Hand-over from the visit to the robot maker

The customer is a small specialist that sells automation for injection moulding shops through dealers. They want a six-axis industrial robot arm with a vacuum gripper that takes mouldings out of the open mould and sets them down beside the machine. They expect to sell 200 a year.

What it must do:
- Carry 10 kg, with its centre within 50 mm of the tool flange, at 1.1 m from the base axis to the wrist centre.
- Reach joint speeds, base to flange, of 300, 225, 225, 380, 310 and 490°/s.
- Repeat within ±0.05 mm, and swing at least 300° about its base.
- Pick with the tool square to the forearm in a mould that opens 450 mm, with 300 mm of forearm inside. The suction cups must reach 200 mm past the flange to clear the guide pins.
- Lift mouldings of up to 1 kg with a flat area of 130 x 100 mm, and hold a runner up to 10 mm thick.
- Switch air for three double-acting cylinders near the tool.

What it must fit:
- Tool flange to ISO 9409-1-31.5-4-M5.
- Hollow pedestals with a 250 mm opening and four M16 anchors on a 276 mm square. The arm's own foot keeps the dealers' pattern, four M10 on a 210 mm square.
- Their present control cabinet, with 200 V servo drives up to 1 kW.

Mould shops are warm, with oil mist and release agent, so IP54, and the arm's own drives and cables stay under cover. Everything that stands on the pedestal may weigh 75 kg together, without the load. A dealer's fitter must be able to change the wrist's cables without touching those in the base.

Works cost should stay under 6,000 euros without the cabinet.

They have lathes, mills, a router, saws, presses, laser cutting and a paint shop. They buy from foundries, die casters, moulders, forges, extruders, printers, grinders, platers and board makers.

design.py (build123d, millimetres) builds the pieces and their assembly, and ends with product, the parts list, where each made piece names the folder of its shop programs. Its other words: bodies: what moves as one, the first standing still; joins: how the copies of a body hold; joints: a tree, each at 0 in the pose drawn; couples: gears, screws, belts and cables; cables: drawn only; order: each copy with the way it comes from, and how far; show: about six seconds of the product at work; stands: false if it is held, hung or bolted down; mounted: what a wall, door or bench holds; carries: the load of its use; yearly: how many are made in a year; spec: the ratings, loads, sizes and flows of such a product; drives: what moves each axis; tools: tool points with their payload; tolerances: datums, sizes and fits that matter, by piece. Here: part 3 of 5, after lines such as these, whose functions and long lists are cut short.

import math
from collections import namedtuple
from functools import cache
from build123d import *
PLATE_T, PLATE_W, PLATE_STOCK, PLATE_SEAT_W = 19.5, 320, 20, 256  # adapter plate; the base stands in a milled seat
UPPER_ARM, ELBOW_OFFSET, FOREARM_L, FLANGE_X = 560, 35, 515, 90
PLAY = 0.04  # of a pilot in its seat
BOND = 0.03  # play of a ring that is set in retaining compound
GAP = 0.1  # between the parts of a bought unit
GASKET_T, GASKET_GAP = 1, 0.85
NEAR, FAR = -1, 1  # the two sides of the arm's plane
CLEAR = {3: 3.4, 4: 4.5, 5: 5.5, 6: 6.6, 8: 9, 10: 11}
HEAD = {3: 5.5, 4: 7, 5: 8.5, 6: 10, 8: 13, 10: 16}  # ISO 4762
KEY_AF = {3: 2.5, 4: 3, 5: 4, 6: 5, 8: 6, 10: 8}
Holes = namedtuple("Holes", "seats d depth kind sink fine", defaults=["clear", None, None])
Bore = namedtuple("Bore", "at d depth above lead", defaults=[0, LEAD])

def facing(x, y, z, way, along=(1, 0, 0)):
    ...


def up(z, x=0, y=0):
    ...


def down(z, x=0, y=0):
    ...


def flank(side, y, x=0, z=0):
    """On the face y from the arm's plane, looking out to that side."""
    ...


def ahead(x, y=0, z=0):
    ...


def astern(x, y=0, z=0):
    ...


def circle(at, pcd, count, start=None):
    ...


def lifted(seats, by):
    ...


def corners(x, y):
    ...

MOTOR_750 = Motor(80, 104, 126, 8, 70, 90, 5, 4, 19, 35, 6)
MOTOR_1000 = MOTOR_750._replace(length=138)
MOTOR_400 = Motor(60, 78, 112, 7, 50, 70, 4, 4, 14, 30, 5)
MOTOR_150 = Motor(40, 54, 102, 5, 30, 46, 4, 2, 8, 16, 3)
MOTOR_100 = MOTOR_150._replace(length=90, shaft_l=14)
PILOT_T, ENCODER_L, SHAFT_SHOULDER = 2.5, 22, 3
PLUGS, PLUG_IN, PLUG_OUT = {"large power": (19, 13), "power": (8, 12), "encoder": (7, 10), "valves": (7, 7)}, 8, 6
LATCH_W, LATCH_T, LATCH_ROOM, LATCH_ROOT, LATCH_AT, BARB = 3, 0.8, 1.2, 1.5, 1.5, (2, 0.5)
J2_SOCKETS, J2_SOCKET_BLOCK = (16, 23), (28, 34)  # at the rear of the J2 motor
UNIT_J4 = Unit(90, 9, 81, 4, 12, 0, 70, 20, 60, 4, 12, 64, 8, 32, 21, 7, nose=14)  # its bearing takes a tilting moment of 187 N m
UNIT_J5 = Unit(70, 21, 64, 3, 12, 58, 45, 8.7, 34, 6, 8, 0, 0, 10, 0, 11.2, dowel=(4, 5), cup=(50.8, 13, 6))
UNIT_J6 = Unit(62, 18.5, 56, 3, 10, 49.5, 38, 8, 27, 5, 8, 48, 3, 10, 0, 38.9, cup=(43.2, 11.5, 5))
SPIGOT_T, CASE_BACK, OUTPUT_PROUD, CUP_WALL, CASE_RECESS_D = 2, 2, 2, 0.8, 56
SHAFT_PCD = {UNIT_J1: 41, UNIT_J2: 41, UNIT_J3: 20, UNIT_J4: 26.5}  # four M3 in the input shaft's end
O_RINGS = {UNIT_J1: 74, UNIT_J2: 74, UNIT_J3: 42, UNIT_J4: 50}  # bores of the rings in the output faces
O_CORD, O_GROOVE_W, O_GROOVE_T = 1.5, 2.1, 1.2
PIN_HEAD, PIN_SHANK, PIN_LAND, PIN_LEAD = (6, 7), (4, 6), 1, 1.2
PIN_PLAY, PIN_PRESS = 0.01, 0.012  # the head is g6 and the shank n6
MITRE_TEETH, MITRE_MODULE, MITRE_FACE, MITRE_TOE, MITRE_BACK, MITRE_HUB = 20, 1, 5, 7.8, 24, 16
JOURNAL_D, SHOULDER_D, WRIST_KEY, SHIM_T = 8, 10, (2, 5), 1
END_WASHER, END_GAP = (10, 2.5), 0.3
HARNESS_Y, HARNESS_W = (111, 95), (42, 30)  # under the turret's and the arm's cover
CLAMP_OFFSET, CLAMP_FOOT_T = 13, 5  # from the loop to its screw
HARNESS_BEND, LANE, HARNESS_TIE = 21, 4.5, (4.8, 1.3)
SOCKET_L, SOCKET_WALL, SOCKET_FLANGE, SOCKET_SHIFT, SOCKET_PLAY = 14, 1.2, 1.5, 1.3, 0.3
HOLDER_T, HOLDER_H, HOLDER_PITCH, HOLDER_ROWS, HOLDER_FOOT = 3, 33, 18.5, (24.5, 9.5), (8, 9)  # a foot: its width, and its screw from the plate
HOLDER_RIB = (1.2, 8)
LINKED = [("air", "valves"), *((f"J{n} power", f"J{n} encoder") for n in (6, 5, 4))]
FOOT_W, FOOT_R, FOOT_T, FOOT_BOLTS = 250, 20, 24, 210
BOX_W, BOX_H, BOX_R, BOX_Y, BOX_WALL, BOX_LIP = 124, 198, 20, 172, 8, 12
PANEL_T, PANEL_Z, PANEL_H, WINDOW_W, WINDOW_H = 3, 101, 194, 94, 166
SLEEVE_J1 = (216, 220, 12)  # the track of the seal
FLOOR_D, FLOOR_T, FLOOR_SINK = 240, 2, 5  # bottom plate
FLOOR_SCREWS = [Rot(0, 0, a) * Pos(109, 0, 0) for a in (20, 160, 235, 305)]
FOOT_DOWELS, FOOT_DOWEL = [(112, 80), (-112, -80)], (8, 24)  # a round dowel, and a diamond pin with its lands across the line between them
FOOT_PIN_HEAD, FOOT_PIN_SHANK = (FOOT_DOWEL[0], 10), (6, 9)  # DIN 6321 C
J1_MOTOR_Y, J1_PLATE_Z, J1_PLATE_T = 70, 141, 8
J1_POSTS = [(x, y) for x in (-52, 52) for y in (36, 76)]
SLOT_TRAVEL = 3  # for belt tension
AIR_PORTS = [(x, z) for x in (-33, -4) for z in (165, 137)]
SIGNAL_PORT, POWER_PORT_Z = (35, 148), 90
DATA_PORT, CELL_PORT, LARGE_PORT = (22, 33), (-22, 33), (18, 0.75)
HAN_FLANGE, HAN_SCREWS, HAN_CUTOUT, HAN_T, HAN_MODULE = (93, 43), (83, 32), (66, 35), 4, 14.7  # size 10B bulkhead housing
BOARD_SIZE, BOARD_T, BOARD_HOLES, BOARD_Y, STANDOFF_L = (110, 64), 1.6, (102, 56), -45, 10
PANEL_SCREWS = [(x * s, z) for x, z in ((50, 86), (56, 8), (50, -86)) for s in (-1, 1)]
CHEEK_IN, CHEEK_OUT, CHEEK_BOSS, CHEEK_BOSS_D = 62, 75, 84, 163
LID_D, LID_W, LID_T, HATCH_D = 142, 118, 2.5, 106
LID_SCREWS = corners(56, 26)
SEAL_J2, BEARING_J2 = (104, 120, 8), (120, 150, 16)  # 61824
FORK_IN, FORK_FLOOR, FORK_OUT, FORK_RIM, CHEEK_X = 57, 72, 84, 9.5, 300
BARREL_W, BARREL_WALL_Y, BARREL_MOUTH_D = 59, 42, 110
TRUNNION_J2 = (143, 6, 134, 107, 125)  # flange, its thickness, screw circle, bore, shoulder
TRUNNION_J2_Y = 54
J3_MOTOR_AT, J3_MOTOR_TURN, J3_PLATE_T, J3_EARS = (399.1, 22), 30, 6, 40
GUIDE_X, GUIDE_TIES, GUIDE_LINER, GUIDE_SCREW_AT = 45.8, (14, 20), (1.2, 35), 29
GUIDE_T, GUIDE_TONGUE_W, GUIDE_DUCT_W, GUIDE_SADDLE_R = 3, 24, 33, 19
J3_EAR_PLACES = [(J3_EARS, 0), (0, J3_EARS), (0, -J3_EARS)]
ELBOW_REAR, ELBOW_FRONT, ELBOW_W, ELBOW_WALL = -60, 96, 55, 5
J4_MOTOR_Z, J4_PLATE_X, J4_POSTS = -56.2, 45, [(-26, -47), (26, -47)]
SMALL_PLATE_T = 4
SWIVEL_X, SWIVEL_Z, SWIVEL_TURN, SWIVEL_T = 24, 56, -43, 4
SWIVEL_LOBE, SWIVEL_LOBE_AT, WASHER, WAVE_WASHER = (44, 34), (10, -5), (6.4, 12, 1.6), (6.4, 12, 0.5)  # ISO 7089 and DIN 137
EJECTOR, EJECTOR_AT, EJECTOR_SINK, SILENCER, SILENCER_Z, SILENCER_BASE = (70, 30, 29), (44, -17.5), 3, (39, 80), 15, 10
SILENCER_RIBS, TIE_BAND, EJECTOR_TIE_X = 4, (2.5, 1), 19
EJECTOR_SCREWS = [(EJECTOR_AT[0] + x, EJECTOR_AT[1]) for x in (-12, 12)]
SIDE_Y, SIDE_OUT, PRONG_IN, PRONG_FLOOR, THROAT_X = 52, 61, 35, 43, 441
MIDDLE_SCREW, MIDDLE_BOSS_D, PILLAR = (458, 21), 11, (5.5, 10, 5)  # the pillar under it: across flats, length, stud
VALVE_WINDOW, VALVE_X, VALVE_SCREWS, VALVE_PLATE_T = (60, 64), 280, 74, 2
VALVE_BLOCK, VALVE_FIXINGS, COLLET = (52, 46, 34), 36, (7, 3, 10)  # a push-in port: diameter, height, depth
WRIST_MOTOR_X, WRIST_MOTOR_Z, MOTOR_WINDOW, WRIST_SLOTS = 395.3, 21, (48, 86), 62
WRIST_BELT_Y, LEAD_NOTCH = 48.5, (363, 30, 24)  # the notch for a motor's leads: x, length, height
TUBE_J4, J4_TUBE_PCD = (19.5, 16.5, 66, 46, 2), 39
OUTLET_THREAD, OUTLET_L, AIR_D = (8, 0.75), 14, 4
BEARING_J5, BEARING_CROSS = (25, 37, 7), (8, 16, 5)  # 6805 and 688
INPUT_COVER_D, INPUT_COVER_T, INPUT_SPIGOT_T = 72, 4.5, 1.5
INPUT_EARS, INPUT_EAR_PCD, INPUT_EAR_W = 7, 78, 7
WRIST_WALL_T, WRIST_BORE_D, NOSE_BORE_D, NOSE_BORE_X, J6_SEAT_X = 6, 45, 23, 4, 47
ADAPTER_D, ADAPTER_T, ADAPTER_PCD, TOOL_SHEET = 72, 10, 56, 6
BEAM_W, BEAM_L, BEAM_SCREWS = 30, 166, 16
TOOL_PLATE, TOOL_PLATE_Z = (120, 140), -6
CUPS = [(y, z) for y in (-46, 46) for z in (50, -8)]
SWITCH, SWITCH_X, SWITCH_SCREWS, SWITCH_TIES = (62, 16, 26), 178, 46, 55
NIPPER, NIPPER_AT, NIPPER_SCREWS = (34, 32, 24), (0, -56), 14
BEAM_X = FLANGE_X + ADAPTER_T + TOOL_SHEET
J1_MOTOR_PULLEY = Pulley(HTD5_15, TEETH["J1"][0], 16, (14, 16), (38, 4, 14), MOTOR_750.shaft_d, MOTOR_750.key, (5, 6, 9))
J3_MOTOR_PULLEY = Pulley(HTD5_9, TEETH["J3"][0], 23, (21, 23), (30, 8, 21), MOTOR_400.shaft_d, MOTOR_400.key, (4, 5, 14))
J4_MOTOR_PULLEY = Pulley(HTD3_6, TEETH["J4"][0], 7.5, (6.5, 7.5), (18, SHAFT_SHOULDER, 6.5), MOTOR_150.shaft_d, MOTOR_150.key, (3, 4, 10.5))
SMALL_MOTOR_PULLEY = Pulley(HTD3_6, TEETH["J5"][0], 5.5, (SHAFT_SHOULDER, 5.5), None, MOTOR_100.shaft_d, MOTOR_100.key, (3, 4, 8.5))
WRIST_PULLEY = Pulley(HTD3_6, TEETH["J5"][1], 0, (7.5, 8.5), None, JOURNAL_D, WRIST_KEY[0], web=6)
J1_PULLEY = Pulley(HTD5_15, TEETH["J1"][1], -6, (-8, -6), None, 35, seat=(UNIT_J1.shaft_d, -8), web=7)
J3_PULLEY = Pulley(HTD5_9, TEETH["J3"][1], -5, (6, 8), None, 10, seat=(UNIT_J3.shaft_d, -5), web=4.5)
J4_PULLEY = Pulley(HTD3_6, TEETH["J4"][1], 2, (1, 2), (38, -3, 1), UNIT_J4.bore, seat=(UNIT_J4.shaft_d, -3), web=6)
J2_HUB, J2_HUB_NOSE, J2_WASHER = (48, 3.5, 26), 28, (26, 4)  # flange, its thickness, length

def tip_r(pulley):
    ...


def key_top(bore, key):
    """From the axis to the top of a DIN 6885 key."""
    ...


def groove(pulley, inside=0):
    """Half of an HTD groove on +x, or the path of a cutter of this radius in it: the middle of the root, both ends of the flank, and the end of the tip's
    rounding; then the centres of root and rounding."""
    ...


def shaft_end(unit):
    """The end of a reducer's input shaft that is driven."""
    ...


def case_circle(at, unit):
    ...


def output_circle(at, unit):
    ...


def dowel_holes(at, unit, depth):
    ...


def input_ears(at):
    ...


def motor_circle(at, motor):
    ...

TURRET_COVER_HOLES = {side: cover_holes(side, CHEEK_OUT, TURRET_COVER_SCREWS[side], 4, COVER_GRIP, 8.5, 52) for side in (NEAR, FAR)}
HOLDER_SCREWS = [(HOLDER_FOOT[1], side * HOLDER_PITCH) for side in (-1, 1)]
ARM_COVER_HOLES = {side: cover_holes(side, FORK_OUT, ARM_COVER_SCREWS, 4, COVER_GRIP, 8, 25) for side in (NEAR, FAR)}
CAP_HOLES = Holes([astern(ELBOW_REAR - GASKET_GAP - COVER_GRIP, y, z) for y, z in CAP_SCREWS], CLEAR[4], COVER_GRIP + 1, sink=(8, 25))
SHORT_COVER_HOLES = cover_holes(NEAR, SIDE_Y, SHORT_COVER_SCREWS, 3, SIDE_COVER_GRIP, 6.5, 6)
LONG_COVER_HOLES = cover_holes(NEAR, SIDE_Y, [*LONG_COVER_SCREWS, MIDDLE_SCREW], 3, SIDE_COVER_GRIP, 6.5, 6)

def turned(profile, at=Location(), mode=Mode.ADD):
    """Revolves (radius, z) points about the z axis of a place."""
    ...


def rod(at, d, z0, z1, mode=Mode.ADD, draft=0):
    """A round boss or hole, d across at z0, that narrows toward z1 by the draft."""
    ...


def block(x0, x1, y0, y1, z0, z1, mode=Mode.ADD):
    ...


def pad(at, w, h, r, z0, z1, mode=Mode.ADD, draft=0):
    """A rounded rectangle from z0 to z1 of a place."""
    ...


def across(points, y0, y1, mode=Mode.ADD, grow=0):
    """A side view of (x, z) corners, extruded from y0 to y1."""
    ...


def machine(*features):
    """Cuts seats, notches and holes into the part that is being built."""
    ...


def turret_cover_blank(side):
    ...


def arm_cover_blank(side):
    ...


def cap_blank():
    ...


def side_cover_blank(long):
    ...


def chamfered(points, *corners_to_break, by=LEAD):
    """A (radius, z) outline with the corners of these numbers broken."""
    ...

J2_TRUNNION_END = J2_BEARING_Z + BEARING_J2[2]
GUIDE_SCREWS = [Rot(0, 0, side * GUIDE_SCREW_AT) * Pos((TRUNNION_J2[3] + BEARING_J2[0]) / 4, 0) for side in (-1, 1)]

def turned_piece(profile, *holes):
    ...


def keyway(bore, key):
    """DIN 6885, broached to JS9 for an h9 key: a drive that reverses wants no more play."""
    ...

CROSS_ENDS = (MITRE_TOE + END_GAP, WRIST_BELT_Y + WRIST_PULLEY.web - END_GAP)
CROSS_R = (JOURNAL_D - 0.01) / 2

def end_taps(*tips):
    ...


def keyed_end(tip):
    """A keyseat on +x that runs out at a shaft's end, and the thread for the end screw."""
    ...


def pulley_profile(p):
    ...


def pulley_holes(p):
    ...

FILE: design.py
def toothed(p):
    """The outline of a pulley's teeth."""
    bottom, foot, head, crest, _, tip = groove(p)
    rounding = tip + (head + crest - tip * 2).normalized() * p.belt.tip
    with BuildSketch() as section:
        with BuildLine():
            for k in range(p.teeth):
                left, right = ([Vector(spot.X, side * spot.Y).rotate(Axis.Z, 360 * (k + 0.5) / p.teeth) for spot in (bottom, foot, head, rounding, crest)] for side in (1, -1))
                for half in (left, right):
                    Line(*half[1:3])
                    ThreePointArc(*half[2:])
                ThreePointArc(right[1], left[0], left[1])
                ThreePointArc(left[4], Vector(tip_r(p)).rotate(Axis.Z, 360 * (k + 1) / p.teeth), right[4].rotate(Axis.Z, 360 / p.teeth))
        make_face()
    return section.sketch

def pulley(p):
    """An HTD pulley with one flange; its mate has its flange on the other side."""
    with BuildPart() as part:
        turned(pulley_profile(p))
        with BuildSketch(Plane.XY.offset(p.teeth_z)):
            Circle(tip_r(p) + 1)
            add(toothed(p), mode=Mode.SUBTRACT)
        extrude(amount=p.belt.face, mode=Mode.SUBTRACT)
        if p.key:
            keyway(p.bore, p.key)
        if p.seat or p.grub:
            machine(pulley_holes(p))
    return part.part


def make_j1_motor_pulley():
    return pulley(J1_MOTOR_PULLEY)


def make_j1_pulley():
    return pulley(J1_PULLEY)


def make_j3_motor_pulley():
    return pulley(J3_MOTOR_PULLEY)


def make_j3_pulley():
    return pulley(J3_PULLEY)


def make_j4_motor_pulley():
    return pulley(J4_MOTOR_PULLEY)


def make_j4_pulley():
    return pulley(J4_PULLEY)


def make_small_motor_pulley():
    return pulley(SMALL_MOTOR_PULLEY)


def make_wrist_pulley():
    return pulley(WRIST_PULLEY)


# ---------------------------------------------------------------- plates: a flat view, a thickness, and holes that are drilled
def plate(view, t, *holes):
    with BuildPart() as part:
        extrude(view, t)
        machine(*holes)
    return part.part


def cut_holes(places, d):
    with Locations(*places):
        Circle(d / 2, mode=Mode.SUBTRACT)


def cut_slots(places, d, turn):
    with Locations(*places):
        SlotCenterToCenter(SLOT_TRAVEL, d, rotation=turn, mode=Mode.SUBTRACT)


def through_taps(places, size, t):
    return Holes([place * up(t) if isinstance(place, Location) else up(t, *place) for place in places], size, t + 1, "tap")


def countersinks(places, size, t):
    """For ISO 10642 heads."""
    return Holes([up(t, *place) for place in places], CLEAR[size], t + 1, "countersink", (2.24 * size + 0.1, 0.5))


ANCHORS = corners(PLATE_W / 2 - 22, PLATE_W / 2 - 22)


def adapter_plate_view():
    with BuildSketch() as view:
        RectangleRounded(PLATE_W, PLATE_W, 10)
        Circle(FLOOR_D / 2 + 2, mode=Mode.SUBTRACT)  # the bottom plate and the J1 drive come out through it
    return view.sketch


ADAPTER_PLATE_HOLES = [through_taps(corners(FOOT_BOLTS / 2, FOOT_BOLTS / 2), 10, PLATE_T),
                       *(Holes([up(PLATE_T, x, y)], d, PLATE_T + 1, "ream") for (x, y), d in zip(FOOT_DOWELS, (FOOT_DOWEL[0], FOOT_PIN_SHANK[0]))),
                       Holes([up(PLATE_STOCK, x, y) for x, y in ANCHORS], 18, PLATE_STOCK + 1)]  # for M16 anchors


def make_adapter_plate():
    with BuildPart() as part:
        extrude(adapter_plate_view(), PLATE_STOCK)
        block(-PLATE_SEAT_W / 2, PLATE_SEAT_W / 2, -PLATE_W, PLATE_W, PLATE_T, PLATE_STOCK, Mode.SUBTRACT)
        machine(*ADAPTER_PLATE_HOLES)
    return part.part


STANDOFF_D = 4.2
BOARD_POSTS = corners(BOARD_HOLES[0] / 2, BOARD_HOLES[1] / 2)


def bottom_plate_view():
    with BuildSketch() as view:
        Circle(FLOOR_D / 2)
        cut_holes(FLOOR_SCREWS, CLEAR[4])
        cut_holes([(x, y + BOARD_Y) for x, y in BOARD_POSTS], STANDOFF_D)
    return view.sketch


def make_bottom_plate():
    return plate(bottom_plate_view(), FLOOR_T)


PORT_D = 12
PANEL_PORTS = [(x, z - PANEL_Z) for x, z in (*AIR_PORTS, SIGNAL_PORT)]
LARGE_PORTS = [(x, z - PANEL_Z) for x, z in (DATA_PORT, CELL_PORT)]
HAN_AT = Pos(0, POWER_PORT_Z - PANEL_Z)
HAN_PLACES = [HAN_AT * Pos(x, y) for x, y in corners(HAN_SCREWS[0] / 2, HAN_SCREWS[1] / 2)]


def connector_plate_view():
    with BuildSketch() as view:
        RectangleRounded(BOX_W, PANEL_H, BOX_R)
        cut_holes(PANEL_SCREWS, CLEAR[4])
        cut_holes(HAN_PLACES, CLEAR[4])
        cut_holes(PANEL_PORTS, PORT_D + 0.3)
        cut_holes(LARGE_PORTS, LARGE_PORT[0] + 0.3)
        with Locations(HAN_AT):
            RectangleRounded(*HAN_CUTOUT, 3, mode=Mode.SUBTRACT)
    return view.sketch


def make_connector_plate():
    return plate(connector_plate_view(), PANEL_T)


LID_HOLES = countersinks(LID_SCREWS, 3, LID_T)


def turret_lid_view():
    with BuildSketch() as view:
        Circle(LID_D / 2)
        Rectangle(LID_D + 2, LID_W, mode=Mode.INTERSECT)
    return view.sketch


def make_turret_lid():
    return plate(turret_lid_view(), LID_T, LID_HOLES)


END_WASHER_HOLE = countersinks([(0, 0)], 3, END_WASHER[1])


def washer_view(d, bore=0):
    with BuildSketch() as view:
        Circle(d / 2)
        if bore:
            Circle(bore / 2, mode=Mode.SUBTRACT)
    return view.sketch


def make_end_washer():
    return plate(washer_view(END_WASHER[0]), END_WASHER[1], END_WASHER_HOLE)


def make_j2_end_washer():
    return plate(washer_view(J2_WASHER[0], CLEAR[6]), J2_WASHER[1])


def motor_pilot(motor, t):
    """Cut small by laser, then bored."""
    return Bore(up(t), motor.pilot_d + PLAY, t + 1, 0, 0)


J1_PLATE_SLOTS = [(x, y - J1_MOTOR_Y) for x, y in J1_POSTS]
J1_PLATE_HOLES = [motor_pilot(MOTOR_750, J1_PLATE_T), through_taps(motor_circle(up(0), MOTOR_750), 5, J1_PLATE_T)]
J3_PLATE_HOLES = [motor_pilot(MOTOR_400, J3_PLATE_T), through_taps(motor_circle(up(0), MOTOR_400), 4, J3_PLATE_T)]
J4_PLATE_HOLES = [motor_pilot(MOTOR_150, SMALL_PLATE_T), through_taps(motor_circle(Rot(0, 0, 90), MOTOR_150), 4, SMALL_PLATE_T)]
WRIST_PLATE_HOLES = [motor_pilot(MOTOR_100, SMALL_PLATE_T), through_taps(motor_circle(up(0), MOTOR_100), 4, SMALL_PLATE_T)]
J4_PLATE_SLOTS = [(y, z - J4_MOTOR_Z) for y, z in J4_POSTS]
WRIST_PLATE_SLOTS = [(x * WRIST_SLOTS / 2, 0) for x in (-1, 1)]


def j1_motor_plate_view():
    with BuildSketch() as view:
        Polygon((-62, -46), (62, -46), (62, 16), (36, 41), (-36, 41), (-62, 16), align=None)
        fillet(view.vertices(), 6)
        Circle(MOTOR_750.pilot_d / 2 - 0.4, mode=Mode.SUBTRACT)
        cut_slots(J1_PLATE_SLOTS, CLEAR[6], 90)
    return view.sketch


def j3_motor_plate_view():
    with BuildSketch() as view:
        Circle(J3_EARS - 0.5)
        with Locations(*J3_EAR_PLACES):
            Circle(8.5)
        Circle(MOTOR_400.pilot_d / 2 - 0.4, mode=Mode.SUBTRACT)
        cut_slots(J3_EAR_PLACES, CLEAR[4], J3_MOTOR_TURN + math.degrees(math.atan2(J3_MOTOR_AT[1], UPPER_ARM - J3_MOTOR_AT[0])))
    return view.sketch


def small_motor_plate_view(slots, size, turn):
    with BuildSketch() as view:
        RectangleRounded(MOTOR_100.frame + 3, MOTOR_100.frame + 1, 4)
        with Locations((0, slots[1][1])):
            RectangleRounded(2 * slots[1][0] + 13, 18, 4)
        Circle(MOTOR_100.pilot_d / 2 - 0.4, mode=Mode.SUBTRACT)
        cut_slots(slots, CLEAR[size], turn)
    return view.sketch


def j4_motor_plate_view():
    return small_motor_plate_view(J4_PLATE_SLOTS, 4, 90)


def wrist_motor_plate_view():
    return small_motor_plate_view(WRIST_PLATE_SLOTS, 3, 0)


def make_j1_motor_plate():
    return plate(j1_motor_plate_view(), J1_PLATE_T, *J1_PLATE_HOLES)


def make_j3_motor_plate():
    return plate(j3_motor_plate_view(), J3_PLATE_T, *J3_PLATE_HOLES)


def make_j4_motor_plate():
    return plate(j4_motor_plate_view(), SMALL_PLATE_T, *J4_PLATE_HOLES)


def make_wrist_motor_plate():
    return plate(wrist_motor_plate_view(), SMALL_PLATE_T, *WRIST_PLATE_HOLES)


INPUT_SHEET = INPUT_COVER_T + INPUT_SPIGOT_T
INPUT_COVER_HOLES = [Bore(up(INPUT_SHEET), BEARING_CROSS[1] + BOND, BEARING_CROSS[2], 0, 0.3),
                     through_taps(case_circle(up(0), UNIT_J5), UNIT_J5.case_screw, INPUT_COVER_T),
                     Holes(input_ears(up(INPUT_COVER_T)), CLEAR[3], INPUT_COVER_T + 1)]
INPUT_SPACER_L = WRIST_BELT_Y - PRONG_FLOOR + INPUT_SPIGOT_T - BEARING_CROSS[2]


def j5_input_cover_view():
    with BuildSketch() as view:
        Circle(INPUT_COVER_D / 2)
        with Locations(*(ear * Pos(-INPUT_EAR_W / 2, 0) for ear in input_ears(up(0)))):
            SlotCenterToCenter(INPUT_EAR_W, INPUT_EAR_W)
        Circle(BEARING_CROSS[1] / 2 - 1, mode=Mode.SUBTRACT)
    return view.sketch


def make_j5_input_cover():
    """Closes the J5 reducer, carries its input bearing, and holds it in the prong by its ears."""
    with BuildPart() as part:
        extrude(j5_input_cover_view(), INPUT_COVER_T)
        bore, spigot = BEARING_CROSS[1] / 2 - 1, (CASE_RECESS_D - PLAY) / 2
        turned(chamfered([(bore, INPUT_COVER_T), (spigot, INPUT_COVER_T), (spigot, INPUT_SHEET), (bore, INPUT_SHEET)], 2, by=0.3))
        machine(*INPUT_COVER_HOLES)
    return part.part


VALVE_PLATE_PLACES = [(x * VALVE_SCREWS / 2, 0) for x in (-1, 1)]
VALVE_BLOCK_PLACES = [(x * VALVE_FIXINGS / 2, 0) for x in (-1, 1)]


def valve_plate_view():
    with BuildSketch() as view:
        RectangleRounded(VALVE_SCREWS + 8, 40, 4)
        cut_holes(VALVE_PLATE_PLACES + VALVE_BLOCK_PLACES, CLEAR[3])
    return view.sketch


def make_valve_plate():
    return plate(valve_plate_view(), VALVE_PLATE_T)


SWIVEL_HOLES = through_taps(EJECTOR_SCREWS, 4, SWIVEL_T)


def swivel_plate_view():
    with BuildSketch() as view:
        with Locations(EJECTOR_AT):
            RectangleRounded(EJECTOR[0] - 4, EJECTOR[1], 4)
        with Locations(SWIVEL_LOBE_AT):
            RectangleRounded(*SWIVEL_LOBE, 10)
        cut_holes([(0, 0)], WASHER[0])
    return view.sketch


def make_swivel_plate():
    return plate(swivel_plate_view(), SWIVEL_T, SWIVEL_HOLES)


BEAM_PLACES = [(0, z * BEAM_SCREWS / 2) for z in (-1, 1)]
BEAM_FOOT_HOLES = countersinks(BEAM_PLACES, 5, TOOL_SHEET)


def beam_foot_view():
    with BuildSketch() as view:
        Circle(ADAPTER_D / 2)
        cut_holes(circle(up(0), ADAPTER_PCD, 4, 0), CLEAR[5])
    return view.sketch


def make_beam_foot():
    return plate(beam_foot_view(), TOOL_SHEET, BEAM_FOOT_HOLES)


NIPPER_PLACES = [(NIPPER_AT[0], NIPPER_AT[1] + z * NIPPER_SCREWS / 2) for z in (-1, 1)]


def tool_plate_view():
    with BuildSketch() as view:
        with Locations((0, TOOL_PLATE_Z)):
            RectangleRounded(*TOOL_PLATE, 6)
        with Locations((0, 44)):
            RectangleRounded(56, 20, 6, mode=Mode.SUBTRACT)
        with Locations((-38, -48), (38, -48)):
            RectangleRounded(26, 36, 6, mode=Mode.SUBTRACT)
        cut_holes(CUPS, 10.3)
        cut_holes(BEAM_PLACES, CLEAR[5])
        cut_holes(NIPPER_PLACES, CLEAR[4])
    return view.sketch


def make_tool_plate():
    return plate(tool_plate_view(), TOOL_SHEET)


SWITCH_PLACES = [(x * SWITCH_SCREWS / 2, 0) for x in (-1, 1)]
BEAM_HOLES = [Holes([end(x, 0, z) for end, x in ((astern, 0), (ahead, BEAM_L)) for _, z in BEAM_PLACES], 5, 14, "tap"),
              Holes([flank(NEAR, BEAM_W / 2, SWITCH_X - BEAM_X + x) for x, _ in SWITCH_PLACES], 3, 9, "tap")]


def make_beam():
    with BuildPart() as part:
        block(0, BEAM_L, -BEAM_W / 2, BEAM_W / 2, -BEAM_W / 2, BEAM_W / 2)
        machine(*BEAM_HOLES)
    return part.part


def board_view():
    with BuildSketch() as view:
        Rectangle(*BOARD_SIZE)
        cut_holes(BOARD_POSTS, 3.2)
    return view.sketch


def make_feedback_board():
    return plate(board_view(), BOARD_T)


# ---------------------------------------------------------------- printed harness fittings
GUIDE_Y = TRUNNION_J2_Y + J2_TRUNNION_END
GUIDE_TOP = HARNESS_Y[0] - LANE - GUIDE_Y


def sector(r0, r1, half, z0, z1):
    """Part of a ring about z, so many degrees to each side of +x."""
    with BuildSketch(Plane.XZ.rotated((0, 0, -half)), mode=Mode.PRIVATE) as section:
        Polygon((r0, z0), (r1, z0), (r1, z1), (r0, z1), align=None)
        fillet(section.vertices().group_by(Axis.X)[0], 0.5)
    revolve(section.sketch, Axis.Z, 2 * half)


def make_j2_cable_guide():
    """The harness is tied to its tongue beside the J2 axis, and lies still from there on: over the saddle, and down the liner of the trunnion's bore.
    z = 0 is the trunnion's end."""
    (wall, half), bore, rim = GUIDE_LINER, TRUNNION_J2[3] / 2 - GAP, BEARING_J2[0] / 2 + 1
    r, start = GUIDE_SADDLE_R, GUIDE_TIES[0] - HARNESS_TIE[0]
    x, z, cheek = GUIDE_X - LANE - r, GUIDE_TOP - r, J2_SOCKET_BLOCK[0]
    with BuildPart() as part:
        sector(bore - wall, bore, half, BARREL_WALL_Y - GUIDE_Y, GUIDE_T)
        sector(bore - wall / 2, rim, half, 0, GUIDE_T)
        with BuildSketch(Plane.XZ) as saddle:
            with Locations((x, z)):
                Circle(r)
                Circle(r - GUIDE_T, mode=Mode.SUBTRACT)
                Rectangle(r, r, align=Align.MIN, mode=Mode.INTERSECT)
            with Locations((x, GUIDE_TOP)):
                Rectangle(x - start, GUIDE_T, align=Align.MAX)
            fillet(saddle.vertices().group_by(Axis.X)[0] + saddle.vertices().group_by(Axis.Y)[0], 1.2)
        extrude(amount=GUIDE_DUCT_W / 2, both=True)
        for side in (-1, 1):
            block(0, cheek, side * GUIDE_TONGUE_W / 2, side * GUIDE_DUCT_W / 2, z, GUIDE_TOP, Mode.SUBTRACT)
            across([(x + r - 2 * GUIDE_T, 0), (bore + GUIDE_T, 0), (bore + GUIDE_T, GUIDE_T), (x + r, GUIDE_TOP + LANE), (cheek, GUIDE_TOP + LANE), (cheek, GUIDE_TOP - 2 * GUIDE_T)],
                   side * GUIDE_DUCT_W / 2, side * (GUIDE_DUCT_W / 2 + GUIDE_T))
        machine(Holes(lifted(GUIDE_SCREWS, GUIDE_T), CLEAR[3], GUIDE_T))
    return part.part


LINK_PLACES = {name: facing(0, (k - (len(LINKED) - 1) / 2) * HOLDER_PITCH, z, (1, 0, 0), (0, 0, 1)) for k, pair in enumerate(LINKED) for name, z in zip(pair, HOLDER_ROWS)}
LINK_MOUTHS = {name: at * up(SOCKET_FLANGE, 0, SOCKET_SHIFT) for name, at in LINK_PLACES.items() if name != "air"}


def make_connector_holder():
    """A ribbed plate on two feet; z = 0 is the cheek's floor, and the plugs come from +x."""
    foot_w = HOLDER_FOOT[0]
    with BuildPart() as part:
        pad(ahead(0, 0, HOLDER_H / 2), len(LINKED) * HOLDER_PITCH + HOLDER_T, HOLDER_H, 2, -HOLDER_T, 0)
        for x, y in HOLDER_SCREWS:
            block(0, x, y - foot_w / 2, y + foot_w / 2, 0, HOLDER_T)
            rod(up(0, x, y), foot_w, 0, HOLDER_T)
            rod(up(0, x, y), CLEAR[4], 0, HOLDER_T, Mode.SUBTRACT)
        with BuildSketch(Plane.YZ.offset(-HOLDER_T)):
            with Locations((0, HOLDER_H / 2)), GridLocations(HOLDER_PITCH, 0, len(LINKED) + 1, 1):
                Rectangle(HOLDER_RIB[0], HOLDER_H - 2)
        extrude(amount=-HOLDER_RIB[1])
        rod(LINK_PLACES["air"], OUTLET_THREAD[0] + SOCKET_PLAY, -HOLDER_T, 0, Mode.SUBTRACT)
        for name in LINK_MOUTHS:
            w, h = (side + SOCKET_PLAY for side in socket_size(name.split()[-1]))
            with BuildSketch(Plane(LINK_PLACES[name])):
                Rectangle(w, h)
                Rectangle(w + 2 * (LATCH_ROOM + LATCH_T), LATCH_W + SOCKET_PLAY)
            extrude(amount=-HOLDER_T, mode=Mode.SUBTRACT)
    return part.part


# ---------------------------------------------------------------- gaskets: each has the shape of its cover's rim
def rim_view(blank, seam, holes):
    rim = Plane(seam).offset(GASKET_GAP)
    with BuildSketch() as view:
        add(rim.to_local_coords(max(blank.split(rim).faces().filter_by(rim).sort_by_distance(rim.origin), key=lambda face: face.area * (rim.to_local_coords(face.center()).Z < 0.01))))
        cut_holes([(spot.X, spot.Y) for spot in (rim.to_local_coords(seat.position) for seat in holes.seats)], holes.d)
    return view.sketch


def gasket(view):
    with BuildPart() as part:
        extrude(view, GASKET_T, (0, 0, 1))
    return part.part


def turret_gasket_near_view():
    return rim_view(turret_cover_blank(NEAR), flank(NEAR, CHEEK_OUT), TURRET_COVER_HOLES[NEAR])


def turret_gasket_far_view():
    return rim_view(turret_cover_blank(FAR), flank(FAR, CHEEK_OUT), TURRET_COVER_HOLES[FAR])


def arm_gasket_view():
    return rim_view(arm_cover_blank(NEAR), flank(NEAR, FORK_OUT), ARM_COVER_HOLES[NEAR])


def cap_gasket_view():
    return rim_view(cap_blank(), astern(ELBOW_REAR), CAP_HOLES)


def valve_gasket_view():
    return rim_view(side_cover_blank(False), flank(NEAR, SIDE_Y), SHORT_COVER_HOLES)


def belt_gasket_view():
    return rim_view(side_cover_blank(True), flank(NEAR, SIDE_Y), LONG_COVER_HOLES)


def panel_gasket_view():
    with BuildSketch() as view:
        RectangleRounded(BOX_W, PANEL_H, BOX_R)
        RectangleRounded(WINDOW_W + 2, WINDOW_H + 2, 17, mode=Mode.SUBTRACT)
        cut_holes(PANEL_SCREWS, CLEAR[4])
    return view.sketch


def make_turret_gasket_near():
    return gasket(turret_gasket_near_view())


def make_turret_gasket_far():
    return gasket(turret_gasket_far_view())


def make_arm_gasket():
    return gasket(arm_gasket_view())


def make_cap_gasket():
    return gasket(cap_gasket_view())


def make_valve_gasket():
    return gasket(valve_gasket_view())


def make_belt_gasket():
    return gasket(belt_gasket_view())


def make_panel_gasket():
    return gasket(panel_gasket_view())


# ---------------------------------------------------------------- bought: motors, reducers, belts, gears
def lead_sockets(motor):
    """The mouths of a motor's two sockets: on its +x side, or for J2 at its rear."""
    return {kind: down(-motor.length, J2_SOCKETS[0], -side * J2_SOCKETS[1]) * Rot(0, 0, 90 + 90 * side) if motor == MOTOR_1000
            else ahead(motor.frame / 2, side * motor.frame / 8, ENCODER_L / 2 - motor.length) for kind, side in (("power", -1), ("encoder", 1))}


def plug_kind(motor, lead):
    return "large power" if lead == "power" and motor.frame > MOTOR_150.frame else lead


def latch(at, face, z0, z1, catch):
    """A spring arm beside the face at -y of a place, from its root at z0 to its thumb end at z1; the barb's back is at catch."""
    back = -face - LATCH_ROOM - LATCH_T
    with BuildSketch(Plane(at * Plane.YZ.location), mode=Mode.PRIVATE) as arm:
        Polygon((-face, z0), (-face, z0 + LATCH_ROOT), (back + LATCH_T, z0 + LATCH_ROOT), (back + LATCH_T, z1), (back, z1), (back, catch), (back - BARB[1], catch),
                (back, catch - BARB[0]), (back, z0), align=None)
    extrude(arm.sketch, LATCH_W / 2, both=True)


def plug_body(kind, play=0):
    """Keyed by one broken corner."""
    with BuildSketch(Plane.XY.offset(-PLUG_IN), mode=Mode.PRIVATE) as section:
        Polygon(*chamfered(corners(*((side + play) / 2 for side in PLUGS[kind])), 2, by=2), align=None)
    extrude(section.sketch, PLUG_IN + PLUG_OUT)


def plug_room(kind, at):
    """The hollow of a socket, with the way for the latch and the pocket for its barb."""
    back = -PLUGS[kind][1] / 2 - LATCH_ROOM - LATCH_T - GAP / 2
    with BuildPart() as room:
        plug_body(kind, GAP)
        block(-LATCH_W / 2 - GAP, LATCH_W / 2 + GAP, back, 0, -PLUG_IN, 0)
        block(-LATCH_W / 2 - GAP, LATCH_W / 2 + GAP, back - BARB[1], 0, -LATCH_AT - BARB[0] - GAP, GAP - LATCH_AT)
    add(room.part.moved(at), mode=Mode.SUBTRACT)


def make_plug(kind):
    with BuildPart() as part:
        plug_body(kind)
        latch(up(0), PLUGS[kind][1] / 2, -PLUG_IN, PLUG_OUT, -LATCH_AT)
    return part.part


def socket_size(kind):
    """Across and along a panel socket, whose middle lies SOCKET_SHIFT toward the plug's latch."""
    w, h = PLUGS[kind]
    return w + 2 * SOCKET_WALL, h + 2 * (SOCKET_WALL + SOCKET_SHIFT)


def make_panel_socket(kind):
    """Its flange and two spring ears hold it in the connector holder; z = 0 is its mouth."""
    (w, h), middle = socket_size(kind), up(0, 0, -SOCKET_SHIFT)
    with BuildPart() as part:
        pad(middle, w, h, 0.5, -SOCKET_L, 0)
        pad(middle, w + 2 * SOCKET_FLANGE, h, 0.5, -SOCKET_FLANGE, 0)
        for turn in (-90, 90):
            latch(middle * Rot(0, 0, turn), w / 2, -SOCKET_L, -SOCKET_FLANGE - HOLDER_T / 2, -SOCKET_FLANGE - HOLDER_T - GAP)
        plug_room(kind, up(0))
    return part.part


def make_stator(motor):
    """Housing, windings, brake and encoder; z = 0 is the flange's face."""
    body = motor.length - ENCODER_L
    reach, half = J2_SOCKET_BLOCK if motor == MOTOR_1000 else (motor.frame / 2, motor.frame / 3)
    with BuildPart() as part:
        pad(up(0), motor.frame, motor.frame, 1, -body, 0)
        rod(up(0), motor.corner_d, -body, 0, Mode.INTERSECT)
        rod(up(0), 0.8 * motor.frame, -motor.length, -body)
        block(0, reach, -half, half, -motor.length, -body)
        turned(chamfered([(0, 0), (motor.pilot_d / 2, 0), (motor.pilot_d / 2, PILOT_T), (0, PILOT_T)], 2))
        for seat in motor_circle(up(0), motor._replace(screws=4)):
            pad(seat * Pos(5, 0), HEAD[motor.screw] + 11, HEAD[motor.screw] + 1, HEAD[motor.screw] / 2, -motor.length, -motor.flange_t, Mode.SUBTRACT)
        machine(Holes(motor_circle(up(0), motor), CLEAR[motor.screw], motor.flange_t + 1))
        turned(rotor_profile(motor, GAP), mode=Mode.SUBTRACT)
        for kind, mouth in lead_sockets(motor).items():
            plug_room(plug_kind(motor, kind), mouth)
    return part.part


def rotor_profile(motor, grow=0):
    shaft, core = (motor.shaft_d - 0.01) / 2 + grow, 0.25 * motor.frame + grow
    rear, front, shoulder = -0.55 * motor.length - grow, -0.15 * motor.length + grow, shaft + 1.5
    return [(0, 6 - motor.length - grow), (shaft, 6 - motor.length - grow), (shaft, rear), (core, rear), (core, front), (shoulder, front), (shoulder, SHAFT_SHOULDER),
            (shaft, SHAFT_SHOULDER), (shaft, motor.shaft_l), (0, motor.shaft_l)]


J2_ROTOR_TAP = Holes([up(MOTOR_1000.shaft_l)], 6, 14, "tap")


def make_rotor(motor):
    with BuildPart() as part:
        turned(chamfered(rotor_profile(motor), 8))
        block(0, key_top(motor.shaft_d, motor.key), PLAY / 2 - motor.key / 2, motor.key / 2 - PLAY / 2, SHAFT_SHOULDER + 1.5, motor.shaft_l - 3)
        if motor == MOTOR_1000:
            machine(J2_ROTOR_TAP)
    return part.part


def output_taps(unit):
    return Holes(output_circle(up(unit.out_l), unit), unit.out_screw, unit.out_screw + 4 if unit.cup else 2 * unit.out_screw + 3, "tap")


def case_holes(unit):
    return Holes(case_circle(up(0), unit), CLEAR[unit.case_screw], unit.case_t + 1)


def input_taps(unit):
    return Holes(circle(shaft_end(unit), SHAFT_PCD[unit], 4), 3, 9, "tap") if unit in SHAFT_PCD else end_taps(shaft_end(unit))


J4_COVER = down(-UNIT_J4.case_t - UNIT_J4.rear_t)
J4_COVER_TAPS = Holes(circle(J4_COVER, J4_TUBE_PCD, 2, 0), 3, 8, "tap")
JOURNAL_L = {UNIT_J5: UNIT_J5.tail + INPUT_SPIGOT_T, UNIT_J6: MITRE_BACK + SHIM_T - CROSS_ENDS[0]}
INPUT_NECK_D, INPUT_STUB_L = NOSE_BORE_D - 1, 5  # round J6's input bearing; the shaft's inner end, which runs in a bearing in the output


def make_unit_case(unit):
    """Flange, outer ring of the crossed-roller bearing, and rear cover with the input's bearing."""
    with BuildPart() as part:
        rod(up(0), unit.case_d, -unit.case_t, 0)
        if unit.spigot_d:
            rod(up(0), unit.spigot_d - PLAY, 0, SPIGOT_T)
        rod(up(0), unit.rear_d - PLAY, -unit.case_t - unit.rear_t, -unit.case_t)
        rod(up(0), unit.out_d + GAP, CASE_BACK - unit.case_t - GAP, SPIGOT_T, Mode.SUBTRACT)
        rod(up(0), unit.shaft_d + GAP, -unit.case_t - unit.tail - unit.rear_t, 0, Mode.SUBTRACT)
        machine(case_holes(unit), *[J4_COVER_TAPS] * (unit == UNIT_J4))
    return part.part


def make_unit_output(unit):
    """Output flange and inner ring of the crossed-roller bearing."""
    floor, r = CASE_BACK - unit.case_t, (O_RINGS[unit] + O_CORD) / 2
    with BuildPart() as part:
        turned(chamfered([(0, floor), (unit.out_d / 2, floor), (unit.out_d / 2, unit.out_l), (0, unit.out_l)], 2))
        rod(up(0), 0.7 * unit.out_d + GAP, floor, floor + unit.case_t / 2 + GAP, Mode.SUBTRACT)
        if unit.bore:
            rod(up(0), unit.shaft_d + GAP, -unit.case_t, unit.out_l, Mode.SUBTRACT)
        turned([(r + x, unit.out_l + z) for x, z in corners(O_GROOVE_W / 2, O_GROOVE_T)], mode=Mode.SUBTRACT)
        machine(output_taps(unit))
        if unit.dowel:
            machine(dowel_holes(up(unit.out_l), unit, unit.dowel[1]))
    return part.part


def make_unit_input(unit):
    """Wave generator and its shaft."""
    bore, shaft, tail, floor = unit.bore / 2, (unit.shaft_d - 0.01) / 2, -unit.case_t - unit.tail, CASE_BACK - unit.case_t
    tip = unit.out_l + unit.nose if bore else floor + unit.case_t / 2
    with BuildPart() as part:
        rod(up(0), 0.7 * unit.out_d, floor, floor + unit.case_t / 2)
        turned(chamfered([(bore, tail), (shaft, tail), (shaft, tip), (bore, tip)], 1, *[2, 3] * bool(bore), by=0.3))
        machine(input_taps(unit))
        if bore:
            rod(up(0), unit.bore, tail, tip, Mode.SUBTRACT)
    return part.part


def cup_sizes(unit):
    """Pitch radius of a flat unit, and the heights of its cup's mouth, the end of its teeth, and its floor."""
    (d, depth, teeth), mouth = unit.cup, CASE_BACK - unit.case_t
    return d / 2, mouth, mouth + teeth, mouth + depth


def make_flat_case(unit):
    """Circular spline, and outer ring of the crossed-roller bearing with its seal; J6's has a rear cover with the input's bearing."""
    r, mouth, teeth, floor = cup_sizes(unit)
    case, barrel, ring, front = (unit.case_d - PLAY) / 2, unit.spigot_d / 2, (unit.out_d + GAP) / 2, unit.out_l - OUTPUT_PROUD
    recess = r + GAP if unit.rear_d else CASE_RECESS_D / 2
    with BuildPart() as part:
        turned(chamfered([(recess, -unit.case_t), (case, -unit.case_t), (case, 0), (barrel, 0), (barrel, front), (ring, front), (ring, floor + CUP_WALL + GAP),
                          (r + 1, floor + CUP_WALL + GAP), (r + 1, teeth), (r + GAP, teeth), (r + GAP, mouth), *[(recess, mouth)] * (not unit.rear_d)], 1, 2, 4, by=0.3))
        if unit.rear_d:
            rod(up(0), unit.rear_d, -unit.case_t - unit.rear_t, -unit.case_t)
            rod(up(0), INPUT_NECK_D, JOURNAL_L[unit] + 0.5 - unit.case_t - unit.tail, -unit.case_t)
            rod(up(0), unit.shaft_d + GAP, -unit.case_t - unit.tail, 0, Mode.SUBTRACT)
        machine(case_holes(unit))
    return part.part


def make_flat_output(unit):
    """Flexspline, and inner ring of the crossed-roller bearing."""
    (r, mouth, _, floor), ring = cup_sizes(unit), (unit.out_d - PLAY) / 2
    with BuildPart() as part:
        turned(chamfered([(0, floor), (r - CUP_WALL, floor), (r - CUP_WALL, mouth), (r, mouth), (r, floor + CUP_WALL), (ring, floor + CUP_WALL), (ring, unit.out_l),
                          (0, unit.out_l)], 6, by=0.3))
        rod(up(floor), unit.shaft_d + GAP, 0, INPUT_STUB_L + GAP, Mode.SUBTRACT)
        machine(output_taps(unit))
        if unit.dowel:
            machine(dowel_holes(up(unit.out_l), unit, unit.dowel[1]))
    return part.part


def make_flat_input(unit):
    """Wave generator and its keyed shaft."""
    r, mouth, teeth, floor = cup_sizes(unit)
    shaft, tail, tip = (unit.shaft_d - 0.01) / 2, -unit.case_t - unit.tail, floor + INPUT_STUB_L
    with BuildPart() as part:
        rod(up(0), 2 * (r - CUP_WALL) - GAP, mouth, teeth)
        turned(chamfered([(0, tail), (CROSS_R, tail), (CROSS_R, tail + JOURNAL_L[unit]), (shaft, tail + JOURNAL_L[unit]), (shaft, tip), (0, tip)], 1, by=0.4))
        keyed_end(shaft_end(unit))
    return part.part


def make_belt(small, large, centres):
    """From the motor's pulley at the origin to the other on +x; its teeth aren't drawn."""
    with BuildPart() as part:
        for grow, mode in ((small.belt.back, Mode.ADD), (0, Mode.SUBTRACT)):
            a, b = tip_r(small) + grow, tip_r(large) + grow
            way = Vector(-(b - a) / centres, math.sqrt(1 - ((b - a) / centres) ** 2))
            with BuildSketch(Plane.XY.offset(small.teeth_z + (small.belt.face - small.belt.width) / 2)):
                with BuildLine():
                    ThreePointArc((a * way.X, a * way.Y), (-a, 0), (a * way.X, -a * way.Y))
                    Line((a * way.X, -a * way.Y), (centres + b * way.X, -b * way.Y))
                    ThreePointArc((centres + b * way.X, -b * way.Y), (centres + b, 0), (centres + b * way.X, b * way.Y))
                    Line((centres + b * way.X, b * way.Y), (a * way.X, a * way.Y))
                make_face()
            extrude(amount=small.belt.width, mode=mode)
    return part.part

def make_mitre_gear():
    """Straight mitre gear with its apex at the origin and a tooth on +x."""
    r = MITRE_TEETH * MITRE_MODULE / 2
    cone, pressure, backlash = r * math.sqrt(2), math.radians(20), 0.1
    involute = lambda a: math.tan(a) - a
    flank_points = []
    for h in (-1.25, -0.6, 0, 0.5, 1):
        rho = cone + h * MITRE_MODULE
        half = (math.pi * MITRE_MODULE / 2 - backlash) / 2 / cone + involute(pressure) - involute(math.acos(min(cone * math.cos(pressure) / rho, 1)))
        flank_points.append((math.tan(math.pi / 4 + math.atan(h * MITRE_MODULE / cone)), half * math.sqrt(2)))
    tooth = [(t, -a) for t, a in flank_points] + flank_points[::-1]
    wheel = [(t * math.cos(a + k * math.tau / MITRE_TEETH), t * math.sin(a + k * math.tau / MITRE_TEETH)) for k in range(MITRE_TEETH) for t, a in tooth]
    toe, s = r - MITRE_FACE / math.sqrt(2), 2 * MITRE_MODULE
    with BuildPart() as part:
        add(Solid.make_loft([Wire.make_polygon([(x * z, y * z, z) for x, y in wheel]) for z in (toe - s, r + s)], ruled=True))
        turned([(0, MITRE_TOE), (2 * toe - MITRE_TOE, MITRE_TOE), (toe + s, toe - s), (r + s, r - s), (r - s, r + s), (0, r + s)], mode=Mode.INTERSECT)
        rod(up(0), MITRE_HUB, r, MITRE_BACK)
        rod(up(0), JOURNAL_D, 0, MITRE_BACK, Mode.SUBTRACT)
        keyway(JOURNAL_D, WRIST_KEY[0])
    return part.part


# ---------------------------------------------------------------- bought: standard parts and fittings
def make_ring(d, outside, t):
    with BuildPart() as part:
        turned([(d / 2, 0), (outside / 2, 0), (outside / 2, t), (d / 2, t)])
    return part.part


def make_bearing_ring(sizes, outer):
    d, outside, t = sizes
    step = 0.32 * (outside - d)
    bore, rim = ((d + step + GAP) / 2, outside / 2) if outer else (d / 2, (d + step) / 2)
    return turned_piece(chamfered([(bore, 0), (rim, 0), (rim, t), (bore, t)], *((1, 2) if outer else (0, 3)), by=0.3))


def make_key():
    w, length = WRIST_KEY
    with BuildPart() as part:
        block(0, w, PLAY / 2 - w / 2, w / 2 - PLAY / 2, -length, 0)
    return part.part


def make_wear_sleeve():
    """Its lower end has a lead of 20 degrees for the lip."""
    bore, track, t = SLEEVE_J1[0] / 2, SLEEVE_J1[1] / 2, SLEEVE_J1[2]
    return turned_piece([(bore, 0), (track - 1.1, 0), (track, 3), (track, t), (bore, t)])


def make_buffer(buffer):
    """z = 0 is its seat."""
    r = buffer.d / 2
    return turned_piece(chamfered([(0, -buffer.stud_l), (buffer.stud / 2, -buffer.stud_l), (buffer.stud / 2, 0), (r, 0), (r, buffer.h), (0, buffer.h)], 4, by=r / 4))


def make_lip_seal(sizes):
    """z = 0 is its heel."""
    shaft, bore, t = sizes[0] / 2, sizes[1] / 2, sizes[2]
    with BuildPart() as part:
        turned([(bore, 0), (bore, t), (bore - 1.2, t), (bore - 1.2, 1.2), (shaft + 1.6, 1.2), (shaft + 1.4, t - 1), (shaft, t - 1.2), (shaft, t - 1.8), (shaft + 0.6, 0)])
    return part.part


def make_o_ring(bore):
    with BuildPart() as part:
        Torus((bore + O_CORD) / 2, O_CORD / 2)
    return part.part


def hexagon(af, z0, z1, mode=Mode.ADD):
    with BuildSketch(Plane.XY.offset(z0), mode=Mode.PRIVATE) as flats:
        RegularPolygon(af / 2, 6, major_radius=False)
    extrude(flats.sketch, z1 - z0, mode=mode)


@cache
def make_screw(standard, d, length):
    """Socket cap, low-head, button, countersunk or set screw."""
    r = d / 2
    head = {"ISO4762": [(r, 0), (HEAD[d] / 2, 0), (HEAD[d] / 2, 0.9 * d), (HEAD[d] / 2 - 0.1 * d, d), (0, d)],
            "DIN7984": [(r, 0), (HEAD[d] / 2, 0), (HEAD[d] / 2, 0.5 * d), (HEAD[d] / 2 - 0.1 * d, 0.6 * d), (0, 0.6 * d)],
            "ISO7380": [(r, 0), (0.9 * d, 0), (0.9 * d, 0.1 * d), (0.75 * d, 0.33 * d), (0.38 * d, 0.55 * d), (0, 0.55 * d)],
            "ISO10642": [(r, -0.62 * d), (1.12 * d, 0), (0, 0)], "ISO4026": [(r, 0), (0, 0)]}[standard]
    top, af = head[-1][1], {"ISO4762": KEY_AF[d], "DIN7984": 0.7 * d, "ISO4026": d / 2}.get(standard, 0.64 * d)
    with BuildPart() as part:
        turned([(0, -length), (0.8 * r, -length), (r, 0.2 * r - length), *head])
        hexagon(af, top - 0.4 * d, top, Mode.SUBTRACT)
    return part.part


def make_nut(d, af, t):
    with BuildPart() as part:
        hexagon(af, 0, t)
        rod(up(0), d, 0, t, Mode.SUBTRACT)
    return part.part


PILLAR_TAP = Holes([up(PILLAR[1])], 3, 7, "tap")


def make_pillar():
    af, length, stud = PILLAR
    with BuildPart() as part:
        hexagon(af, 0, length)
        rod(up(0), 3, -stud, 0)
        machine(PILLAR_TAP)
    return part.part


def make_dowel(d, length):
    with BuildPart() as part:
        turned(chamfered([(0, 0), (d / 2, 0), (d / 2, length), (0, length)], 1, 2, by=0.1 * d))
    return part.part


def make_diamond_pin(head, foot):
    """DIN 6321 C."""
    r, h, shank, length = (head[0] - PIN_PLAY) / 2, head[1], (foot[0] + PIN_PRESS) / 2, foot[1]
    tip = r - PIN_LEAD * math.tan(math.radians(15))
    with BuildPart() as part:
        turned(chamfered([(0, -length), (shank, -length), (shank, 0), (r, 0), (r, h - PIN_LEAD), (tip, h), (0, h)], 1, by=0.4))
        with BuildSketch():
            Circle(r + 1)
            Polygon(*((x * side, y * side) for side in (1, -1) for x, y in ((PIN_LAND / 2, -r), (shank, -r / 3), (shank, r / 3), (PIN_LAND / 2, r))), align=None, mode=Mode.SUBTRACT)
        extrude(amount=h, mode=Mode.SUBTRACT)
    return part.part


PORT_THREAD_L, TUBE_IN = 14, 9


def tube_sockets(z0, z1):
    """A push-in socket at each end of a union, and the passage between them."""
    rod(up(0), AIR_D - 1.5, z0, z1, Mode.SUBTRACT)
    for end, inward in ((z0, 1), (z1, -1)):
        rod(up(0), AIR_D, end, end + inward * TUBE_IN, Mode.SUBTRACT)


def make_bulkhead(plug_d, bore=0):
    """An M12 x 1 panel fitting; z = 0 is the panel's face."""
    with BuildPart() as part:
        rod(up(0), PORT_D, -PORT_THREAD_L, 0)
        hexagon(15, 0, 4)
        rod(up(0), plug_d, 4, 13)
        rod(up(0), plug_d - 2, 13, 15)
        if bore:
            rod(up(0), bore, 6, 15, Mode.SUBTRACT)
        else:
            tube_sockets(-PORT_THREAD_L, 15)
    return part.part


CELL, CELL_Z, CELL_CAP_D, HOLDER_L, PORT_FLANGE = (14.3, 50.3), -52, 16, 58, (22, 3)  # AA


def make_data_socket():
    with BuildPart() as part:
        rod(up(0), LARGE_PORT[0], -PORT_THREAD_L, 12)
        rod(up(0), PORT_FLANGE[0], 0, PORT_FLANGE[1])
        turned([(6, 4), (7.5, 4), (7.5, 12), (6, 12)], mode=Mode.SUBTRACT)
    return part.part


def make_cell_holder():
    with BuildPart() as part:
        rod(up(0), LARGE_PORT[0] - 1, CELL_Z - 2, 0)
        rod(up(0), LARGE_PORT[0], -PORT_THREAD_L, 0)
        rod(up(0), PORT_FLANGE[0], 0, PORT_FLANGE[1])
        rod(up(0), CELL[0] + 0.5, CELL_Z, 0, Mode.SUBTRACT)
        rod(up(0), CELL_CAP_D, -3, PORT_FLANGE[1], Mode.SUBTRACT)
        for x in (-4, 4):
            block(x - 1.4, x + 1.4, -0.4, 0.4, -HOLDER_L, CELL_Z - 1)
    return part.part


def make_cell_cap():
    with BuildPart() as part:
        rod(up(0), CELL_CAP_D, CELL_Z + CELL[1], PORT_FLANGE[1])
        rod(up(0), PORT_FLANGE[0] - 2, PORT_FLANGE[1], 9)
        block(-7, 7, -1, 1, 7, 9, Mode.SUBTRACT)
    return part.part


def make_cell():
    r, length = CELL[0] / 2, CELL[1]
    return turned_piece(chamfered([(0, 0), (r, 0), (r, length - 1.2), (2.55, length - 1.2), (2.55, length), (0, length)], 1, 2, by=0.4))


def make_power_connector():
    """Size 10B bulkhead housing with its gasket, lever and earthed frame for three modules: two with 3 x 40 A and 4 x 10 A, and one with 12 x 10 A between them."""
    w, h = HAN_CUTOUT
    with BuildPart() as part:
        pad(up(0), *HAN_FLANGE, 4, 0, HAN_T)
        pad(up(0), w + 6, HAN_FLANGE[1], 6, HAN_T, 28)
        pad(up(0), w, h, 4, 14, 28, Mode.SUBTRACT)
        pad(up(0), w - 6, h - 4, 3, -16, 24)
        for x in (-1, 1):
            rod(ahead(0, 0, 16), 7, x * (w / 2 + 2), x * (w / 2 + 8))
            block(x * (w / 2 + 3.2), x * (w / 2 + 4.4), -28, 4, 12, 20)
        block(-w / 2 - 4.4, w / 2 + 4.4, -31, -27, 10, 24)
        with Locations(up(24)):
            with GridLocations(4, 6, 3, 4):
                Hole(1.25, 8)
        with Locations(up(24, -HAN_MODULE), up(24, HAN_MODULE)):
            with GridLocations(0, 10, 1, 3):
                Hole(2.75, 8)
            with GridLocations(9, 10, 2, 2):
                Hole(1.25, 8)
        machine(Holes([up(HAN_T, x, y) for x, y in corners(HAN_SCREWS[0] / 2, HAN_SCREWS[1] / 2)], CLEAR[4], HAN_T + 1))
    return part.part


VALVE_TAPS = Holes([up(0, x, y) for x, y in VALVE_BLOCK_PLACES], 3, 9, "tap")


VALVE_OUTLETS = [ahead(VALVE_BLOCK[0] / 2, y, z) for y in (-10, 0, 10) for z in (-23, -14)]
VALVE_SUPPLY, VALVE_EXHAUST, VALVE_LEAD = (down(-VALVE_BLOCK[2], x, y) for x, y in ((10, 19), (16, -19), (10, 0)))


def make_valve_block():
    """Three 5/2 solenoid valves between two end blocks, with push-in ports."""
    w, h, t = VALVE_BLOCK
    with BuildPart() as part:
        block(-w / 2, w / 2, -h / 2, h / 2, -t, 0)
        for y in (-15, -5, 5, 15):
            block(-w / 2, w / 2, y - 0.25, y + 0.25, -t, 1 - t, Mode.SUBTRACT)
        for port in (*VALVE_OUTLETS, VALVE_SUPPLY, VALVE_EXHAUST):
            rod(port, COLLET[0], 0, COLLET[1])
            rod(port, AIR_D, COLLET[1] - COLLET[2], COLLET[1], Mode.SUBTRACT)
        machine(VALVE_TAPS)
    return part.part


def make_air_outlet(vent=False):
    """A bulkhead union that is screwed in from outside."""
    with BuildPart() as part:
        rod(up(0), COLLET[0], -OUTLET_L, 3 if vent else 7)
        rod(up(0), OUTLET_THREAD[0], -7, 0)
        hexagon(10, 0, 3)
        tube_sockets(-OUTLET_L, 7)
        if vent:
            rod(up(0), 9, 3, 4.5)
    return part.part


def make_ejector():
    """Multi-stage vacuum ejector; z = 0 is its underside, and its silencer points to +x."""
    length, w, h = EJECTOR
    with BuildPart() as part:
        pad(up(0), length, w, 2, 0, h)
        rod(ahead(length / 2, 0, SILENCER_Z), 20, -12, 0, Mode.SUBTRACT)
        rod(astern(-length / 2, 0, h / 2), 12, 0, 9)
        rod(flank(FAR, w / 2, 0, h - 9), 12, 0, 9)
        machine(Holes([up(h - EJECTOR_SINK, x - EJECTOR_AT[0]) for x, _ in EJECTOR_SCREWS], CLEAR[4], h, sink=(8, EJECTOR_SINK + 1)))
    return part.part


def make_silencer():
    d, length = SILENCER
    ribs = [point for z in range(SILENCER_BASE + 5, length - 12, 8) for point in ((d / 2, z), (d / 2 - 3, z + 0.5), (d / 2 - 3, z + 3.5), (d / 2, z + 4))]
    with BuildPart() as part:
        turned([(0, -10), (10, -10), (10, SILENCER_BASE), (d / 2 - 1, SILENCER_BASE), (d / 2, SILENCER_BASE + 1), *ribs, (d / 2, length - 2), (d / 2 - 2, length), (0, length)])
        pad(up(0), *EJECTOR[1:], 2, 0, SILENCER_BASE)
        for rib in circle(up(0), d - 4.4, SILENCER_RIBS):
            pad(rib, 4, 2.5, 0.5, SILENCER_BASE + 2, length - 3)
    return part.part


HOSE_D, TIE_BASE = 16, (19, 4)
CLAMP_EYE, TIE_EYE = (-17, HOSE_D / 2 + 6), TIE_BASE[1] + HOSE_D / 2 + 0.5
SPLICE, SPLICE_AT, SWITCH_LEAD_D = (6, 17), (9, TIE_EYE + 9.5), 3.5


def make_hose_clamp():
    """A P-clip; z = 0 is the face that it is screwed to."""
    with BuildPart() as part:
        rod(ahead(0, *CLAMP_EYE), HOSE_D + 5, -7, 7)
        block(-5, 5, CLAMP_EYE[0], 6, 3, 6)
        rod(up(0), 13, 0, 6)
        rod(ahead(0, *CLAMP_EYE), HOSE_D + 1, -8, 8, Mode.SUBTRACT)
        rod(up(0), CLEAR[5], 0, 6, Mode.SUBTRACT)
    return part.part


def make_tie_mount():
    """An adhesive base with its cable tie; the tie is pulled tight on the hose."""
    w, t = TIE_BASE
    with BuildPart() as part:
        pad(up(0), w, w, 2, 0, t)
        rod(ahead(0, 0, TIE_EYE), HOSE_D + 3.5, -2.4, 2.4)
        rod(ahead(0, 0, TIE_EYE), HOSE_D + 0.8, -w, w, Mode.SUBTRACT)
    return part.part


def make_tie(round_it, band=TIE_BAND):
    """A cable tie pulled tight round these corners, with its head on the highest."""
    w, t = band
    x, y = max(round_it, key=lambda corner: corner[::-1])
    with BuildPart() as part:
        with BuildSketch(Plane.XY.offset(-w / 2)):
            Polygon(*round_it, align=None)
            offset(amount=t)
            Polygon(*round_it, align=None, mode=Mode.SUBTRACT)
        extrude(amount=w)
        block(x - 5, x, y + t / 2, y + 4, -w / 2 - 0.5, w / 2 + 0.5)
    return part.part


EJECTOR_GIRTH = [(y, z + (EJECTOR[2] - SWIVEL_T) / 2) for y, z in corners(EJECTOR[1] / 2, (EJECTOR[2] + SWIVEL_T) / 2)]
GUIDE_GIRTH = [(-HARNESS_Y[0] - y, z) for y, z in ((-LANE - GUIDE_T, -GUIDE_TONGUE_W / 2), (-LANE - GUIDE_T, GUIDE_TONGUE_W / 2), (LANE, GUIDE_TONGUE_W / 2), (8.3, 8),
                                                     (10.4, -2), (10, -5.5), (LANE, -GUIDE_TONGUE_W / 2))]
SWITCH_GIRTH = [*corners(BEAM_W / 2, BEAM_W / 2), *((-BEAM_W / 2 - SWITCH[1], z * SWITCH[2] / 2) for z in (1, -1))]


def make_harness_clamp(width, height):
    """A strap on a leg; z = 0 is the face that it is screwed to. The strap is pulled tight on the harness."""
    loop = ahead(0, -width / 2 - CLAMP_OFFSET, height)
    with BuildPart() as part:
        pad(loop, width + 4, 25, 10, -4, 4)
        pad(loop, width, 21, 8, -4, 4, Mode.SUBTRACT)
        block(-6, 6, -CLAMP_OFFSET, -5, 0, height + 3)
        block(-6, 6, -CLAMP_OFFSET, 5, 0, CLAMP_FOOT_T)
        rod(up(0), CLEAR[4], 0, CLAMP_FOOT_T, Mode.SUBTRACT)
    return part.part
